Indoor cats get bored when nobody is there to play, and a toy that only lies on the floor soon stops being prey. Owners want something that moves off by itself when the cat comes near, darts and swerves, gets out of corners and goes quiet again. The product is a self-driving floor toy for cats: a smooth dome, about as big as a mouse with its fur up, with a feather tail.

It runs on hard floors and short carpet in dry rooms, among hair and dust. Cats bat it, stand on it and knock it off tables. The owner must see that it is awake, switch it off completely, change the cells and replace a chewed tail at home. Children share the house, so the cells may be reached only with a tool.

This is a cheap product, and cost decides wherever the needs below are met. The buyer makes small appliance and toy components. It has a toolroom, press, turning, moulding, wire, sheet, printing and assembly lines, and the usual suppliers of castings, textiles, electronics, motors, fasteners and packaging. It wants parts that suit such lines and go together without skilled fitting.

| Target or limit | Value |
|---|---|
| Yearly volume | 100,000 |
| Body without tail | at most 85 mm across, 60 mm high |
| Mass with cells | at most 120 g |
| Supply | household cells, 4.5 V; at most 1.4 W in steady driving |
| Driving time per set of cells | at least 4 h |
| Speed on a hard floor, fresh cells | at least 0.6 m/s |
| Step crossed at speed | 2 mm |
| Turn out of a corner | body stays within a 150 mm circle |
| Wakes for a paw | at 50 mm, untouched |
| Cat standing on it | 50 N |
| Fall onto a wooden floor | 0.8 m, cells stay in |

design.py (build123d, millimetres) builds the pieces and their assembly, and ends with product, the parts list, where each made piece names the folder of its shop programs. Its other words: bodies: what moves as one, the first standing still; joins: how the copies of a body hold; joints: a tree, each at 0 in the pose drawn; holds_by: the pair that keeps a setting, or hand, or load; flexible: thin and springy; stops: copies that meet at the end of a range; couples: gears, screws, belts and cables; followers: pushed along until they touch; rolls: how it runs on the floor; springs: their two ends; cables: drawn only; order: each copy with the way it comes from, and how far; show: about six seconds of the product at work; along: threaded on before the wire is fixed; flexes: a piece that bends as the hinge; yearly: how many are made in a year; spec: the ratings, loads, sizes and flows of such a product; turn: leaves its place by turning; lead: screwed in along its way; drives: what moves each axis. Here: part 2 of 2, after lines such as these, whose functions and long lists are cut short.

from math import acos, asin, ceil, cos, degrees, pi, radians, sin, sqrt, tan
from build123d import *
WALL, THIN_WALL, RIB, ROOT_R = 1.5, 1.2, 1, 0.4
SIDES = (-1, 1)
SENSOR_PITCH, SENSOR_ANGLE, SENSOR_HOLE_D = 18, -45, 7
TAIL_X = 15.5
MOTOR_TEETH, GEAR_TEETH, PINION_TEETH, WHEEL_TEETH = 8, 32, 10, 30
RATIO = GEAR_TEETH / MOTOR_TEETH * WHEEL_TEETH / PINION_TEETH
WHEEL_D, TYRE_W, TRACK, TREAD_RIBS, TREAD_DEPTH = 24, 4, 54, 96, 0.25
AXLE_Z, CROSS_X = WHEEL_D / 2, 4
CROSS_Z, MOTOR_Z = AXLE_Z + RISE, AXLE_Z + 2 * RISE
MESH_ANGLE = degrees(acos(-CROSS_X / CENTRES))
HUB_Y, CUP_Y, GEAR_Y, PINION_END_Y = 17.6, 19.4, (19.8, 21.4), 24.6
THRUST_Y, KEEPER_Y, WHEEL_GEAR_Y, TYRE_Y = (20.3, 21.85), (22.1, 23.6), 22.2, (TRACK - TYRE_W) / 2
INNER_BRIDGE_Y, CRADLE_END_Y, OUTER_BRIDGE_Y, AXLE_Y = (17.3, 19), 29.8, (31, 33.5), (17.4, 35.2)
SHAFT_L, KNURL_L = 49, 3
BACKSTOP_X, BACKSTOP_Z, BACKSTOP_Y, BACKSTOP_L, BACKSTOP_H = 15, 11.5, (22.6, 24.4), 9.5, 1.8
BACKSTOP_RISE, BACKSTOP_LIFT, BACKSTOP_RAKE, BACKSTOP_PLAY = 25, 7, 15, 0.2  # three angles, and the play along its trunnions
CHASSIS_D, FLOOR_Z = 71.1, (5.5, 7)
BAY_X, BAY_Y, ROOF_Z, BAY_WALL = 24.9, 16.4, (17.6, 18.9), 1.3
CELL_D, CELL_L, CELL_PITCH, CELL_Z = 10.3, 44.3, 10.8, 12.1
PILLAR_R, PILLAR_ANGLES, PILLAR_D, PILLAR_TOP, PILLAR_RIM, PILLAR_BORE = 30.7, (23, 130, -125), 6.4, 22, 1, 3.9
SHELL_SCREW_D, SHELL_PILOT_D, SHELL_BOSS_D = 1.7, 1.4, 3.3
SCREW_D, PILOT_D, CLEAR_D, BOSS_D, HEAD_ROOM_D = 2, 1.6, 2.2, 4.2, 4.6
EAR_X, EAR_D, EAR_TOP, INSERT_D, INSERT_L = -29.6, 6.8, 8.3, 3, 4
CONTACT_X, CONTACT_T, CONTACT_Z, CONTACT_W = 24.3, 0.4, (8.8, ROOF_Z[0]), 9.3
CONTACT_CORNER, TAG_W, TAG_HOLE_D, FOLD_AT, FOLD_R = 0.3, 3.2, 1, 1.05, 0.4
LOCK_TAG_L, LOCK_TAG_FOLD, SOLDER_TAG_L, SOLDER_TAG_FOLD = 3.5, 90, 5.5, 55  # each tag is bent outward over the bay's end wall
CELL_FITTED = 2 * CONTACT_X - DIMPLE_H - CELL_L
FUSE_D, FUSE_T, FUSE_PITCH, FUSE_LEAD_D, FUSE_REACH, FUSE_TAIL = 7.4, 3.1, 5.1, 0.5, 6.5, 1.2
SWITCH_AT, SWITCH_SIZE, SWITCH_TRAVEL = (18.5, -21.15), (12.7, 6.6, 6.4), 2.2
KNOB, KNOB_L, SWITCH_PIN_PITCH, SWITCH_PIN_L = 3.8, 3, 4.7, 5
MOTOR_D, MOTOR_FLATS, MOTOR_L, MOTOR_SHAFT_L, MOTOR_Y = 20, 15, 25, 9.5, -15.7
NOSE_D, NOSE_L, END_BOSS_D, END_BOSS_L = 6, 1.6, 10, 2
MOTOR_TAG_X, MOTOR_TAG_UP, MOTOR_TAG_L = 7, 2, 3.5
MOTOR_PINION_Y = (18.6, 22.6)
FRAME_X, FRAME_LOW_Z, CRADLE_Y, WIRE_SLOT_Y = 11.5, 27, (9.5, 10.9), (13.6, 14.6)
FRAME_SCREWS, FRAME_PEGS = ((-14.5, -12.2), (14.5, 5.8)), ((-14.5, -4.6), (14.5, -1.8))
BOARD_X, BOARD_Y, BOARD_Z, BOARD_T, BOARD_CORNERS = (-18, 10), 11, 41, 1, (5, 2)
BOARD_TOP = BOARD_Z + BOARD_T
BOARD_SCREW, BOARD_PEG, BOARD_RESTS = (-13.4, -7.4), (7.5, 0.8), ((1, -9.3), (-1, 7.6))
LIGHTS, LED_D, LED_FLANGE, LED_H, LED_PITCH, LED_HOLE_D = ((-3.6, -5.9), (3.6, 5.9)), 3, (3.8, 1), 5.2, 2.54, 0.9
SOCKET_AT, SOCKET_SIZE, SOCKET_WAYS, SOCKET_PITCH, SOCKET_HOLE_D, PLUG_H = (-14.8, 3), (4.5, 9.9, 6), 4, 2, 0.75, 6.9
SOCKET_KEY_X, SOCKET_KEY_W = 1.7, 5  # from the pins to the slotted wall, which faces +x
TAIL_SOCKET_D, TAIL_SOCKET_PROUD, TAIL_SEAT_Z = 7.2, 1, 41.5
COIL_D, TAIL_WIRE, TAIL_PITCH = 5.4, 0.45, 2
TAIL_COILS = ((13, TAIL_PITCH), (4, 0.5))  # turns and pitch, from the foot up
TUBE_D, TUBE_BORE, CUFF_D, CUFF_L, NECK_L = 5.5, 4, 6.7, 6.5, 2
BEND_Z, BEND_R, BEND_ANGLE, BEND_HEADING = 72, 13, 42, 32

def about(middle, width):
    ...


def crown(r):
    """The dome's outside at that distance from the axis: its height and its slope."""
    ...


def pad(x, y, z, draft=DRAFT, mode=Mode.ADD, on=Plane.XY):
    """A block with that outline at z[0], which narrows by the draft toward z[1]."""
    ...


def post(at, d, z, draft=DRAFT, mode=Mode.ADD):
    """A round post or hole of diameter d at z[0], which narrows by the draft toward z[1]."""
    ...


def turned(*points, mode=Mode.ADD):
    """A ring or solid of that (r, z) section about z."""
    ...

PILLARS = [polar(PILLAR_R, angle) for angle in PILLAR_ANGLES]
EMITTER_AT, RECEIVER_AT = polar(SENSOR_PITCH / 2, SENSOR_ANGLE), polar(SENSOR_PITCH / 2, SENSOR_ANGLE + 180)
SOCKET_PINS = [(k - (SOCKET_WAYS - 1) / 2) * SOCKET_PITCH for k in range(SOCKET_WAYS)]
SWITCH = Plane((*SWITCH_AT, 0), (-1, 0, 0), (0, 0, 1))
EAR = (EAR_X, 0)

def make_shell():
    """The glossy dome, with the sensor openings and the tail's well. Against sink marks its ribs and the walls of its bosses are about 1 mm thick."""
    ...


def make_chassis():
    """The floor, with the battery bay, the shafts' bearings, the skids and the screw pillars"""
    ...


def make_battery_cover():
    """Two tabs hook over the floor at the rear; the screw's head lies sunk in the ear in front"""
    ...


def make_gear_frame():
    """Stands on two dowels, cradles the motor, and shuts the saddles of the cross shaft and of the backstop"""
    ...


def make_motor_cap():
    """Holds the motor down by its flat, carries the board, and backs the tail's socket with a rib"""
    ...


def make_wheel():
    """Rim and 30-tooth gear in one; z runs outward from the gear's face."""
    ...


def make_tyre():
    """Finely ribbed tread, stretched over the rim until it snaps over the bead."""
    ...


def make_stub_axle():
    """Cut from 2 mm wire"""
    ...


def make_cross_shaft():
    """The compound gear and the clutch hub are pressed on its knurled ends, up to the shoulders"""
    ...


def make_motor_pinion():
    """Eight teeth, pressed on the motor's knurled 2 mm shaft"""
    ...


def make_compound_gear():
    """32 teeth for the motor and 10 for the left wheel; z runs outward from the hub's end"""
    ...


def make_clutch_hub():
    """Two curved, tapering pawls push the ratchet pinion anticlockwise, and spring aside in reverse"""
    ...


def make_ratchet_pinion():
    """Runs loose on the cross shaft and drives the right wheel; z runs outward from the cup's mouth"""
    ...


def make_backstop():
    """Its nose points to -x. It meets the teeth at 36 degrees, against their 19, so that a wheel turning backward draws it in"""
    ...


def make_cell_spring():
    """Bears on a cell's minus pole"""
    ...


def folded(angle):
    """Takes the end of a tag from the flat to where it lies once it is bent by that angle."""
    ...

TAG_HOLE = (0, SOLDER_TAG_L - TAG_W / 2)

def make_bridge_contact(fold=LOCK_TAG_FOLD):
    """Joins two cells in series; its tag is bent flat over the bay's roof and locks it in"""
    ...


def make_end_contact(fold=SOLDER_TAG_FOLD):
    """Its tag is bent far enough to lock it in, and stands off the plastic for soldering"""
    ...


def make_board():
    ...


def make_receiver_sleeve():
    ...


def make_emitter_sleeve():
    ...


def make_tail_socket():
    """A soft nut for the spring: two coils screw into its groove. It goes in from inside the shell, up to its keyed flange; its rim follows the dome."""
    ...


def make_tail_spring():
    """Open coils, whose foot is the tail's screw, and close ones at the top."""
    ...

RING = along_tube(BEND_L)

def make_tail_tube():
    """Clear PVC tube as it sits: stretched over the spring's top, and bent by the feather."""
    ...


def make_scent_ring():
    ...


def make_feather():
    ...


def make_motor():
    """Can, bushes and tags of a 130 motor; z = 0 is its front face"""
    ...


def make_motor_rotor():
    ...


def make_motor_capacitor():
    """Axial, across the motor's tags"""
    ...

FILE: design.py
def make_fuse():
    """Bourns MF-R030 with clipped leads; one of them passes through the origin along x"""
    with BuildPart() as fuse:
        with Locations((-FUSE_REACH, -FUSE_PITCH / 2)):
            Cylinder(FUSE_D / 2, FUSE_T)
        fillet(fuse.edges().filter_by(GeomType.CIRCLE), 1.2)
        with BuildSketch(Plane.YZ.offset(-FUSE_REACH)):
            with Locations((0, 0), (-FUSE_PITCH, 0)):
                Circle(FUSE_LEAD_D / 2)
        extrude(amount=FUSE_REACH + FUSE_TAIL)
    return fuse.part


def make_switch():
    """z = 0 is the face that the knob leaves"""
    length, width, height = SWITCH_SIZE
    with BuildPart() as switch:
        pad(about(0, length), about(0, width), (0, height), 0)
        pad(about(0, KNOB + 1 + SWITCH_TRAVEL), about(0, KNOB + 1.1), (0.3, 1.9), 0, Mode.SUBTRACT)
        pad(about(0, KNOB + SWITCH_TRAVEL + 0.2), about(0, KNOB + 0.1), (0, 0.3), 0, Mode.SUBTRACT)
        for k in (-1, 0, 1):
            pad(about(k * SWITCH_PIN_PITCH, 0.8), about(0, 1.3), (height, height + SWITCH_PIN_L), 0)
    return switch.part


def make_switch_knob():
    with BuildPart() as knob:
        pad(about(0, KNOB + 1), about(0, KNOB + 1), (0.35, 1.85), 0)
        pad(about(0, KNOB), about(0, KNOB), (0.35, -KNOB_L), 0)
    return knob.part


def make_cell():
    r = CELL_D / 2
    with BuildPart() as cell:
        turned((0, 0), (r - 0.4, 0), (r, 0.5), (r, CELL_L - 1.7), (r - 0.4, CELL_L - 1.2), (1.85, CELL_L - 1.2), (1.85, CELL_L), (0, CELL_L))
    return cell.part


def make_diode():
    """A 3 mm (T-1) case with clipped leads"""
    with BuildPart() as diode:
        post((0, 0), LED_FLANGE[0], (0, LED_FLANGE[1]), 0)
        post((0, 0), LED_D, (0, LED_H - LED_D / 2), 0)
        with Locations((0, 0, LED_H - LED_D / 2)):
            Sphere(LED_D / 2, arc_size1=0, align=(Align.CENTER, Align.CENTER, Align.MIN))
        for side in SIDES:
            pad(about(side * LED_PITCH / 2, 0.5), about(0, 0.5), (0, -BOARD_T - 0.7), 0)
    return diode.part


def socket_outline(inset):
    """The spans of the socket's body along x and y, from the middle of its row of pins, moved in by inset."""
    width, length, _ = SOCKET_SIZE
    return (SOCKET_KEY_X - width + inset, SOCKET_KEY_X - inset), about(0, length - 2 * inset)


def make_socket():
    """JST B4B-PH-K, whose pins are clipped after soldering to clear the shell; z = 0 is the board's underside"""
    height = SOCKET_SIZE[2]
    with BuildPart() as socket:
        pad(*socket_outline(0), (0, -height), 0)
        pad(*socket_outline(0.5), (-1.2, -height), 0, Mode.SUBTRACT)
        pad((0, SOCKET_KEY_X), about(0, SOCKET_KEY_W), (-1.2, -height), 0, Mode.SUBTRACT)
        for y in SOCKET_PINS:
            pad(about(0, 0.5), about(y, 0.5), (BOARD_T + 1, -4.5), 0)
    return socket.part


def make_plug():
    """JST PHR-4, keyed by its rib; z = 0 is its nose"""
    with BuildPart() as plug:
        pad(*socket_outline(0.48), (0, -PLUG_H), 0)
        pad((0, SOCKET_KEY_X), about(0, SOCKET_KEY_W - 0.2), (-0.6, -PLUG_H), 0)
        pad(*socket_outline(0), (1.1 - SOCKET_SIZE[2], -PLUG_H), 0)
        for y in SOCKET_PINS:
            pad(about(0, 0.5), about(y, 0.5), (0, -3.6), 0, Mode.SUBTRACT)
    return plug.part


def screw(d, length, head_d, head_h, tip_d, tip_l):
    """A pan head screw with a cross recess; z = 0 is under its head."""
    with BuildPart() as part:
        turned((0, -length), (tip_d / 2, -length), (d / 2, tip_l - length), (d / 2, 0), (head_d / 2, 0), (head_d / 2, head_h), (0, head_h))
        fillet(part.faces().sort_by(Axis.Z)[-1].edges(), 0.35 * d)
        for x, y in ((d, d / 4), (d / 4, d)):
            pad(about(0, x), about(0, y), (head_h, head_h - d / 2), 5, Mode.SUBTRACT)
    return part.part


def make_tapping_screw(d, length):
    return screw(d, length, 1.9 * d, 0.83 * d, 0.2 * d, 0.8 * d)


def make_cover_screw():
    return screw(SCREW_D, 5, 4, 1.6, 1.5, 0.25)


def make_cover_insert():
    with BuildPart() as insert:
        turned((SCREW_D / 2, -INSERT_L), (INSERT_D / 2, -INSERT_L), (INSERT_D / 2, 0), (SCREW_D / 2, 0))
    return insert.part


def on_shaft(side, x, y, z, angle=0):
    """Places a piece y from the middle with its z pointing outward, turned by angle from +x toward +z."""
    return Location((x, side * y, z), (-90 * side, 0, -side * angle))


def meshed(toward, count, driver):
    """The angle of a gear that lies that way from the cross shaft, whose gears have a tooth on +x."""
    return toward + 180 + (toward * driver + 180) / count


def on_end_wall(side, x, y, z):
    """Places a piece at that end of the bay, with its z pointing outward and its y up."""
    return Plane((side * x, y, z), (0, side, 0), (side, 0, 0)).location


WHEEL_ANGLE, ROTOR_ANGLE = meshed(-MESH_ANGLE, WHEEL_TEETH, PINION_TEETH), meshed(MESH_ANGLE, MOTOR_TEETH, GEAR_TEETH)
MOTOR_END_Y = MOTOR_Y + MOTOR_L
CELLS = ((-CELL_PITCH, -1), (0, 1), (CELL_PITCH, -1))  # y, and the end of the bay at which the minus pole lies
UPSIDE_DOWN = (180, 0, 0)
END_CONTACTS = [on_end_wall(side, CONTACT_X, -side * CELL_PITCH, CONTACT_Z[1]) for side in SIDES]
MINUS_TAG, PLUS_TAG = (Plane(place * folded(SOLDER_TAG_FOLD) * Pos(*TAG_HOLE, CONTACT_T / 2)) for place in END_CONTACTS)
FUSE = Plane(PLUS_TAG.origin - PLUS_TAG.y_dir * (TAG_HOLE_D - FUSE_LEAD_D) / 2, PLUS_TAG.z_dir, PLUS_TAG.y_dir)

if __name__ == "__main__":
    wheel, tyre, axle, cell, cell_spring, diode = make_wheel(), make_tyre(), make_stub_axle(), make_cell(), make_cell_spring(), make_diode()
    bridge_contact, end_contact, shell_screw, frame_screw = make_bridge_contact(), make_end_contact(), make_tapping_screw(SHELL_SCREW_D, 8), make_tapping_screw(SCREW_D, 10)
    tail = Location((TAIL_X, 0, BEND_Z))
    assembly = Compound(children=[
        Location() * make_chassis(),  # Chassis-1
        Location() * make_shell(),  # Shell-1
        Location() * make_battery_cover(),  # Battery cover-1
        Location() * make_gear_frame(),  # Gear frame-1
        Location() * make_motor_cap(),  # Motor cap-1
        *[on_shaft(side, 0, WHEEL_GEAR_Y, AXLE_Z, WHEEL_ANGLE) * wheel for side in SIDES],  # Wheel
        *[on_shaft(side, 0, TYRE_Y, AXLE_Z) * tyre for side in SIDES],  # Tyre
        *[on_shaft(side, 0, AXLE_Y[0], AXLE_Z) * axle for side in SIDES],  # Stub axle
        on_shaft(-1, BACKSTOP_X, -BACKSTOP_Y[1], BACKSTOP_Z, -BACKSTOP_RISE) * make_backstop(),  # Backstop-1
        on_shaft(1, CROSS_X, -SHAFT_L / 2, CROSS_Z) * make_cross_shaft(),  # Cross shaft-1
        on_shaft(-1, CROSS_X, HUB_Y, CROSS_Z) * make_compound_gear(),  # Compound gear-1
        on_shaft(1, CROSS_X, HUB_Y, CROSS_Z) * make_clutch_hub(),  # Clutch hub-1
        on_shaft(1, CROSS_X, CUP_Y, CROSS_Z) * make_ratchet_pinion(),  # Ratchet pinion-1
        on_shaft(-1, 0, -MOTOR_Y, MOTOR_Z) * make_motor(),  # Motor-1
        on_shaft(-1, 0, 0.6 - MOTOR_END_Y - END_BOSS_L, MOTOR_Z) * make_motor_rotor(),  # Motor rotor-1
        on_shaft(-1, 0, MOTOR_PINION_Y[0], MOTOR_Z, ROTOR_ANGLE) * make_motor_pinion(),  # Motor pinion-1
        Location((0, MOTOR_END_Y + MOTOR_TAG_L + 0.25, MOTOR_Z + MOTOR_TAG_UP)) * make_motor_capacitor(),  # Motor capacitor-1
        *[on_end_wall(side, CONTACT_X, side * CELL_PITCH / 2, CONTACT_Z[1]) * bridge_contact for side in SIDES],  # Bridge contact
        *[place * end_contact for place in END_CONTACTS],  # End contact
        *[on_end_wall(end, CONTACT_X - CELL_FITTED, y, CELL_Z) * cell_spring for y, end in CELLS],  # Cell spring
        *[on_end_wall(-end, CELL_FITTED - CONTACT_X, y, CELL_Z) * cell for y, end in CELLS],  # Cell
        FUSE.location * make_fuse(),  # Fuse-1
        SWITCH.offset(FLOOR_Z[1]).location * make_switch(),  # Switch-1
        SWITCH.offset(FLOOR_Z[1]).location * Pos(-SWITCH_TRAVEL / 2, 0) * make_switch_knob(),  # Switch knob-1
        Location((0, 0, BOARD_Z)) * make_board(),  # Board-1
        *[Location((*at, BOARD_TOP)) * diode for at in LIGHTS],  # Light
        Location((*EMITTER_AT, BOARD_TOP)) * diode,  # Infrared emitter-1
        Location((*RECEIVER_AT, BOARD_TOP)) * diode,  # Infrared receiver-1
        Location((*EMITTER_AT, BOARD_TOP), (0, 0, SENSOR_ANGLE)) * make_emitter_sleeve(),  # Emitter sleeve-1
        Location((*RECEIVER_AT, BOARD_TOP), (0, 0, SENSOR_ANGLE + 180)) * make_receiver_sleeve(),  # Receiver sleeve-1
        Location((*SOCKET_AT, BOARD_Z)) * make_socket(),  # Socket-1
        Location((*SOCKET_AT, BOARD_Z - 1.2)) * make_plug(),  # Plug-1
        Location((TAIL_X, 0, TAIL_SEAT_Z)) * make_tail_socket(),  # Tail socket-1
        Location((TAIL_X, 0, TAIL_SEAT_Z)) * make_tail_spring(),  # Tail spring-1
        tail * make_tail_tube(),  # Tail tube-1
        tail * RING.location * make_scent_ring(),  # Scent ring-1
        tail * make_feather(),  # Feather-1
        *[Location((*at, PILLAR_TOP - WALL), UPSIDE_DOWN) * shell_screw for at in PILLARS],  # Shell screw
        *[Location((*at, MOTOR_Z + WALL)) * frame_screw for at in FRAME_SCREWS],  # Frame screw
        Location((*BOARD_SCREW, BOARD_TOP)) * make_tapping_screw(SCREW_D, 8),  # Board screw-1
        Location((*EAR, EAR_TOP - THIN_WALL), UPSIDE_DOWN) * make_cover_screw(),  # Cover screw-1
        Location((*EAR, EAR_TOP), UPSIDE_DOWN) * make_cover_insert(),  # Cover insert-1
    ])

GREY, BLACK, WHITE = "#6b7365 plastic", "black plastic", "white plastic"
MOTOR = "130 brushed DC motor 4.5 V, 7500 rpm at 0.8 mN m, 1 A stalled, knurled 2 mm shaft"
SLIDE_SWITCH = "SS12D10G3 slide switch 125 V 2 A"
SHAFT_AXIS, UP, DOWN = [0, -1, 0], [0, 0, 1], [0, 0, -1]
MOTOR_RPM, MOTOR_RATED, MOTOR_STALL, EFFICIENCY = 7500, 0.0008, 0.0039, 0.75
WHEEL_DRIVE = {"by": ["Motor-1", "Motor rotor-1"], "rated": MOTOR_RATED * RATIO * EFFICIENCY, "peak": MOTOR_STALL * RATIO * EFFICIENCY, "speed": MOTOR_RPM * 6 / RATIO, "brake": False}
TAIL_PIVOT_Z = (crown(TAIL_X)[0] + BEND_Z - NECK_L - CUFF_L) / 2  # the middle of the free coils
TAIL_TOP_Z = TAIL_SEAT_Z + TAIL_WIRE + sum(turns * pitch for turns, pitch in TAIL_COILS)
SWITCH_PIN_Z = FLOOR_Z[1] + SWITCH_SIZE[2] + SWITCH_PIN_L
PLUG_Z = BOARD_Z - 1.2 - PLUG_H
MOTOR_TAG_Y, MOTOR_TAG_Z = MOTOR_END_Y + MOTOR_TAG_L - 1, MOTOR_Z + MOTOR_TAG_UP


def made(folder, material, finish, **more):
    return {"folder": folder, "material": material, "finish": finish, **more}


def copies(name, count):
    return [f"{name}-{k + 1}" for k in range(count)]


def put(names, way, travel):
    return {"put": [names] if isinstance(names, str) else names, "from": list(way), "travel": travel}


def wire(colour, *way):
    """A 28 AWG lead through these points and directions."""
    return {"d": 0.9, "finish": f"{colour} plastic", "through": [["body", list(point), list(heading)] for point, heading in way]}


def switch_pin(k):
    return SWITCH.from_local_coords((k * SWITCH_PIN_PITCH, 0, SWITCH_PIN_Z))


def plug_way(k):
    return SOCKET_AT[0], SOCKET_AT[1] + SOCKET_PINS[k], PLUG_Z


product = {
    "name": "Grey Mouse, self-driving dome cat toy",
    "yearly": 100000,
    "pieces": {
        "Chassis": made("chassis", "ABS", GREY),
        "Shell": made("shell", "ABS", GREY),  # translucent natural ABS, only tinted, so that the lights glow through the thin spots
        "Battery cover": made("battery_cover", "ABS", GREY),
        "Gear frame": made("gear_frame", "ABS", WHITE),
        "Motor cap": made("motor_cap", "ABS", WHITE),
        "Wheel": made("wheel", "acetal (POM)", BLACK),
        "Tyre": made("tyre", "TPE", "black rubber"),
        "Stub axle": made("stub_axle", "stainless steel 304", "stainless steel"),
        "Cross shaft": made("cross_shaft", "stainless steel 304", "stainless steel"),
        "Motor pinion": made("motor_pinion", "acetal (POM)", "#e8c23a plastic"),
        "Compound gear": made("compound_gear", "PA6", "#e8862a plastic"),
        "Clutch hub": made("clutch_hub", "acetal (POM)", WHITE),
        "Ratchet pinion": made("ratchet_pinion", "PA6", "#e8862a plastic"),
        "Backstop": made("backstop", "PA6", "#e8862a plastic"),
        "Bridge contact": made("bridge_contact", "steel DC01", "nickel", set=True),
        "End contact": made("end_contact", "steel DC01", "nickel", set=True),
        "Cell spring": made("cell_spring", "spring steel", "nickel"),
        "Board": made("board", "FR4", "green plastic"),
        "Emitter sleeve": made("emitter_sleeve", "TPE", BLACK),
        "Receiver sleeve": made("receiver_sleeve", "TPE", BLACK),
        "Tail socket": made("tail_socket", "TPE", "#e3bdb9 plastic"),
        "Tail spring": made("tail_spring", "stainless spring steel 301", "stainless steel", flexible=True),
        "Scent ring": made("scent_ring", "oak", "oak"),
        "Tail tube": {"bought": "clear soft PVC tube 5.5 x 4", "finish": "clear", "material": "PVC", "grams": 0.3, "flexible": True},
        "Feather": {"bought": "marabou feather 120 mm, dyed magenta", "finish": "#c0146e felt", "material": "feather", "grams": 0.4, "flexible": True},
        "Motor": {"bought": MOTOR, "finish": "zinc steel", "material": "steel", "grams": 14.1},
        "Motor rotor": {"bought": MOTOR, "finish": "steel", "material": "steel", "grams": 0.9},
        "Motor capacitor": {"bought": "ceramic capacitor 100 nF 50 V, axial", "finish": "#d9a441 plastic", "grams": 0.1},
        "Cell": {"bought": "CELL AAA", "grams": 11.3},
        "Fuse": {"bought": "MF-R030 resettable PTC fuse 60 V, holds 0.3 A, trips at 0.6 A", "finish": "#d9b23a plastic", "grams": 0.3},
        "Switch": {"bought": SLIDE_SWITCH, "finish": "nickel", "grams": 1.3},
        "Switch knob": {"bought": SLIDE_SWITCH, "finish": BLACK, "grams": 0.1},
        "Light": {"bought": "3 mm LED, white, 8000 mcd, 20 mA 0.06 W", "finish": "clear", "grams": 0.1},
        "Infrared emitter": {"bought": "3 mm infrared LED 940 nm, 20 mA 0.03 W", "finish": "#4a1420 plastic", "grams": 0.1},
        "Infrared receiver": {"bought": "SFH309FA 3 mm infrared phototransistor with daylight filter", "finish": BLACK, "grams": 0.1},
        "Socket": {"bought": "JST B4B-PH-K socket, 4 ways, 2 A", "finish": WHITE, "material": "PA6", "grams": 0.2},
        "Plug": {"bought": "JST PHR-4 plug, 4 ways, 2 A", "finish": WHITE, "material": "PA6", "grams": 0.2},
        "Shell screw": {"bought": "TAPPING 1.7x8"},
        "Frame screw": {"bought": "TAPPING 2x10"},
        "Board screw": {"bought": "TAPPING 2x8"},
        "Cover screw": {"bought": "ISO7045 M2x5"},
        "Cover insert": {"bought": "INSERT M2x4"},
    },
    "bodies": {
        "body": ["Chassis-1"],
        "left wheel": ["Wheel-1", "Tyre-1"],
        "right wheel": ["Wheel-2", "Tyre-2"],
        "cross shaft": ["Cross shaft-1", "Compound gear-1", "Clutch hub-1"],
        "ratchet": ["Ratchet pinion-1"],
        "backstop": ["Backstop-1"],
        "rotor": ["Motor rotor-1", "Motor pinion-1"],
        "knob": ["Switch knob-1"],
        "tail": ["Tail tube-1", "Scent ring-1", "Feather-1"],
    },
    "joins": [
        *[[f"Tyre-{k}", f"Wheel-{k}", "snap"] for k in (1, 2)],
        ["Compound gear-1", "Cross shaft-1", "press"],
        ["Clutch hub-1", "Cross shaft-1", "press"],
        ["Motor pinion-1", "Motor rotor-1", "press"],
        ["Motor capacitor-1", "Motor-1", "solder"],
        *[[plate, "Chassis-1", "stake"] for plate in copies("Bridge contact", 2) + copies("End contact", 2)],
        *[[spring, plate, "solder"] for spring, plate in zip(copies("Cell spring", 3), ("Bridge contact-1", "Bridge contact-2", "End contact-1"))],
        ["Fuse-1", "End contact-2", "solder"],
        ["Cover insert-1", "Chassis-1", "press"],
        ["Switch-1", "Chassis-1", "snap"],
        *[[part, "Board-1", "solder"] for part in ("Light-1", "Light-2", "Infrared emitter-1", "Infrared receiver-1", "Socket-1")],
        ["Plug-1", "Socket-1", "press"],  # the plug's friction lock, which a finger undoes
        ["Emitter sleeve-1", "Infrared emitter-1", "press"],
        ["Receiver sleeve-1", "Infrared receiver-1", "press"],
        ["Tail socket-1", "Shell-1", "press"],
        ["Tail spring-1", "Tail socket-1", "press"],  # the owner screws it in; the groove squeezes the wire, so that it stays
        ["Tail spring-1", "Tail tube-1", "press"],
        ["Scent ring-1", "Tail tube-1", "press"],
        ["Feather-1", "Tail tube-1", "glue"],
    ],
    "joints": [
        {"name": "left wheel", "type": "hinge", "on": "body", "moves": "left wheel", "at": [0, -TRACK / 2, AXLE_Z], "axis": SHAFT_AXIS},
        {"name": "right wheel", "type": "hinge", "on": "body", "moves": "right wheel", "at": [0, TRACK / 2, AXLE_Z], "axis": SHAFT_AXIS},
        {"name": "cross shaft", "type": "hinge", "on": "body", "moves": "cross shaft", "at": [CROSS_X, 0, CROSS_Z], "axis": SHAFT_AXIS},
        {"name": "ratchet", "type": "hinge", "on": "body", "moves": "ratchet", "at": [CROSS_X, GEAR_Y[1], CROSS_Z], "axis": SHAFT_AXIS},
        {"name": "backstop", "type": "hinge", "on": "body", "moves": "backstop", "at": [BACKSTOP_X, sum(BACKSTOP_Y) / 2, BACKSTOP_Z], "axis": [0, 1, 0], "range": [-2, BACKSTOP_LIFT]},
        {"name": "motor", "type": "hinge", "on": "body", "moves": "rotor", "at": [0, MOTOR_Y, MOTOR_Z], "axis": SHAFT_AXIS},
        {"name": "switch", "type": "slide", "on": "body", "moves": "knob", "at": list(SWITCH.offset(FLOOR_Z[1]).origin), "axis": list(SWITCH.x_dir), "range": [0, SWITCH_TRAVEL], "holds_by": ["Switch knob-1", "Switch-1"]},
        {"name": "tail", "type": "ball", "on": "body", "moves": "tail", "at": [TAIL_X, 0, TAIL_PIVOT_Z], "axis": UP, "range": {"tilt": [-90, 90], "lean": [-90, 90], "turn": [-20, 20]}, "flexes": "Tail spring-1"},
    ],
    "springs": [{"copy": "Tail spring-1", "from": ["body", [TAIL_X, 0, TAIL_SEAT_Z]], "to": ["tail", [TAIL_X, 0, TAIL_TOP_Z]]}],
    "stops": [
        *[{"joint": "switch", "at": end, "between": ["Switch knob-1", "Switch-1"]} for end in (0, SWITCH_TRAVEL)],
        {"joint": "backstop", "at": BACKSTOP_LIFT, "between": ["Backstop-1", "Gear frame-1"]},
    ],
    "followers": [{"joint": "backstop", "between": ["Backstop-1", "Wheel-2"], "toward": -1}],
    "couples": [
        {"follows": "cross shaft", "drive": "left wheel", "ratio": -WHEEL_TEETH / PINION_TEETH, "between": ["Compound gear-1", "Wheel-1"]},
        {"follows": "motor", "drive": "cross shaft", "ratio": -GEAR_TEETH / MOTOR_TEETH, "between": ["Motor pinion-1", "Compound gear-1"]},
        {"follows": "ratchet", "drive": "cross shaft", "ratio": 1, "between": ["Ratchet pinion-1", "Clutch hub-1"]},  # forward only: in reverse the pawls slip
        {"follows": "right wheel", "drive": "ratchet", "ratio": -PINION_TEETH / WHEEL_TEETH, "between": ["Wheel-2", "Ratchet pinion-1"]},
    ],
    # One motor drives both wheels forward; in reverse the backstop locks the right wheel, the pawls slip, and the toy swings round that wheel.
    "drives": [{"joint": "left wheel", **WHEEL_DRIVE}],
    "rolls": {"along": [-1, 0, 0], "wheels": [["left wheel", "Tyre-1"], ["right wheel", "Tyre-2"]]},
    # Supply: three AAA cells in series, 4.5 V, 0.15 A running and 0.27 A at the motor's rated torque. The slide switch (2 A) in the plus lead cuts everything.
    # Motor (4.5 ohm), fuse (0.9) and cells (0.6) limit a start or stall to 0.75 A, so a stall that lasts trips the fuse (0.6 A).
    # Before that the controller, which measures its own supply, sees the 1.1 V sag of a jam, cuts the drive after 0.3 s and rests for 10 s.
    # It brakes the motor through the bridge for 0.2 s before each reversal. A MOSFET on the board blocks reversed cells.
    # Red: from the fuse on the plus contact to the switch, and from the switch to way 3 of the plug. Black: from the minus contact to way 4.
    # Motor: from the board's MOSFET H-bridge (4 A) through ways 1 and 2, yellow and blue.
    # The infrared emitter (17 mA, pulsed at 8 kHz) and both lights (8 mA each) sit on the board, at pins of the controller.
    # The receiver, also on the board, passes 9 mA of room light before it saturates; a capacitor takes only the pulses to an amplifier and the controller's ADC.
    "cables": [
        wire("red", (FUSE.from_local_coords((0, -FUSE_PITCH - FUSE_LEAD_D / 2, 0)), (0, -1, 0.5)), ((24.6, -19.6, 22.6), (-0.6, -1, 0)), (switch_pin(-1), DOWN)),
        wire("red", (switch_pin(0), UP), ((16.2, -16, 22.5), (-0.2, 1, 0)), ((18.6, 1, 22), (0.2, 1, 0.1)), ((18, 11, 25.5), (-0.7, 1, 0.4)),
             *(((side * FRAME_X, sum(WIRE_SLOT_Y) / 2, FRAME_LOW_Z + 0.6), (-1, 0, 0)) for side in SIDES[::-1]), ((-15.2, 10, 26), (-0.1, -1, 0)), (plug_way(2), UP)),
        wire("black", (MINUS_TAG.offset(-CONTACT_T / 2).origin, -MINUS_TAG.z_dir), ((-19.5, 8.5, 24.5), (1, -0.5, 0.5)), (plug_way(3), UP)),
        wire("blue", ((-MOTOR_TAG_X - 0.15, MOTOR_TAG_Y, MOTOR_TAG_Z), (-1, 0, 0)), ((-13, 13.5, 32.5), (-1, 0.1, 0)), ((-18.5, 10.5, 29.5), (-0.3, -1, -1)), ((-17, 5, 27.5), (0.5, -1, 0.3)), (plug_way(1), UP)),
        wire("yellow", ((MOTOR_TAG_X, MOTOR_TAG_Y, MOTOR_TAG_Z + 0.9), UP), ((2.2, 12.8, 37.8), (-1, 0.2, 0)), ((-13, 15, 34.5), (-1, 0, -0.3)), ((-20.5, 10, 29), (-0.3, -1, -0.8)),
             ((-18, 3, 26.5), (0.7, -1, 0.3)), (plug_way(0), UP)),
    ],

    "order": [
        {"put": ["Chassis-1"]},
        put("Cover insert-1", DOWN, 8),
        {"group": "front bridge", "steps": [{"put": ["Bridge contact-1"]}, put("Cell spring-1", (1, 0, 0), 6)]},
        {"group": "rear bridge", "steps": [{"put": ["Bridge contact-2"]}, put("Cell spring-2", (-1, 0, 0), 6)]},
        {"group": "minus contact", "steps": [{"put": ["End contact-1"]}, put("Cell spring-3", (1, 0, 0), 6)]},
        *[put(plate, DOWN, 20) for plate in ("@front bridge", "@rear bridge", "@minus contact", "End contact-2")],
        {"put": ["Fuse-1"], "path": [list(FUSE.x_dir * -2.5), [0, 0, 12]]},
        put(["Switch-1", "Switch knob-1"], UP, 22),
        {"group": "left wheel", "steps": [{"put": ["Wheel-1"]}, put("Tyre-1", (0, -1, 0), 6)]},
        {"group": "right wheel", "steps": [{"put": ["Wheel-2"]}, put("Tyre-2", (0, 1, 0), 6)]},
        put("@left wheel", UP, 32),
        put("Stub axle-1", (0, -1, 0), 20),
        put("@right wheel", UP, 32),
        put("Stub axle-2", (0, 1, 0), 20),
        {**put("Backstop-1", UP, 16), "turn": {"at": [BACKSTOP_X, 0, BACKSTOP_Z], "axis": [0, 1, 0], "angle": BACKSTOP_LIFT}},
        {"group": "cross shaft", "steps": [{"put": ["Cross shaft-1"]}, put("Compound gear-1", (0, -1, 0), 9), put("Clutch hub-1", (0, 1, 0), 9), put("Ratchet pinion-1", (0, 1, 0), 7)]},
        put("@cross shaft", UP, 20),
        put("Gear frame-1", UP, 20),  # the pinions and the cross shaft's saddles are greased first; the backstop's trunnions run dry
        {"group": "motor", "steps": [{"put": ["Motor-1", "Motor rotor-1"]}, put("Motor pinion-1", (0, -1, 0), 9), put("Motor capacitor-1", (0, 1, 0), 5)]},
        put("@motor", UP, 12),
        put("Motor cap-1", UP, 12),
        put(copies("Frame screw", 2), UP, 20),
        {"group": "board", "steps": [
            {"put": ["Board-1"]},
            put(["Light-1", "Light-2", "Infrared emitter-1", "Infrared receiver-1"], UP, 5),
            put("Socket-1", DOWN, 5),
            put(["Emitter sleeve-1", "Receiver sleeve-1"], UP, 8),
        ]},
        put("@board", UP, 10),
        put("Board screw-1", UP, 10),
        {"put": ["Plug-1"], "path": [[0, 0, -5.5], [-25, 0, 0]]},
        {"group": "shell", "steps": [{"put": ["Shell-1"]}, put("Tail socket-1", DOWN, 45)]},
        put("@shell", UP, 48),
        put(copies("Shell screw", 3), DOWN, 22),
        put(copies("Cell", 3), DOWN, 14),
        {"put": ["Battery cover-1"], "turn": {"at": [BAY_X + BAY_WALL, 0, FLOOR_Z[1] + 0.05], "axis": [0, -1, 0], "angle": 8}, "path": [[-1.7, 0, -0.25], [0, 0, -10]]},
        put("Cover screw-1", DOWN, 10),
        {"group": "tail", "steps": [{"put": ["Tail tube-1"]}, put("Scent ring-1", RING.z_dir, 8), put("Feather-1", RING.z_dir, 16), put("Tail spring-1", DOWN, 8)]},
        {**put("@tail", UP, 10), "lead": TAIL_PITCH, "at": [TAIL_X, 0, TAIL_SEAT_Z]},
    ],
    "show": [
        {"move": {"switch": SWITCH_TRAVEL}, "seconds": 0.2},
        {"move": {"switch": 0}, "light": True, "seconds": 0.3},
        {"move": {"roll": 130, "tail.tilt": 14}, "seconds": 1.3},
        {"move": {"tail.tilt": -14, "tail.lean": 10}, "seconds": 0.5},
        {"move": {"tail.tilt": 4, "tail.lean": -16}, "seconds": 0.7},
        {"move": {"roll": 280, "tail.tilt": 14, "tail.lean": 12}, "seconds": 1.5},
        {"move": {"tail.tilt": -12, "tail.lean": -6}, "seconds": 0.6},
        {"move": {"tail.tilt": 0, "tail.lean": 0}, "seconds": 0.6},
    ],
    "spec": {"grams": 100, "volts": 4.5, "watts": 1.4},
}
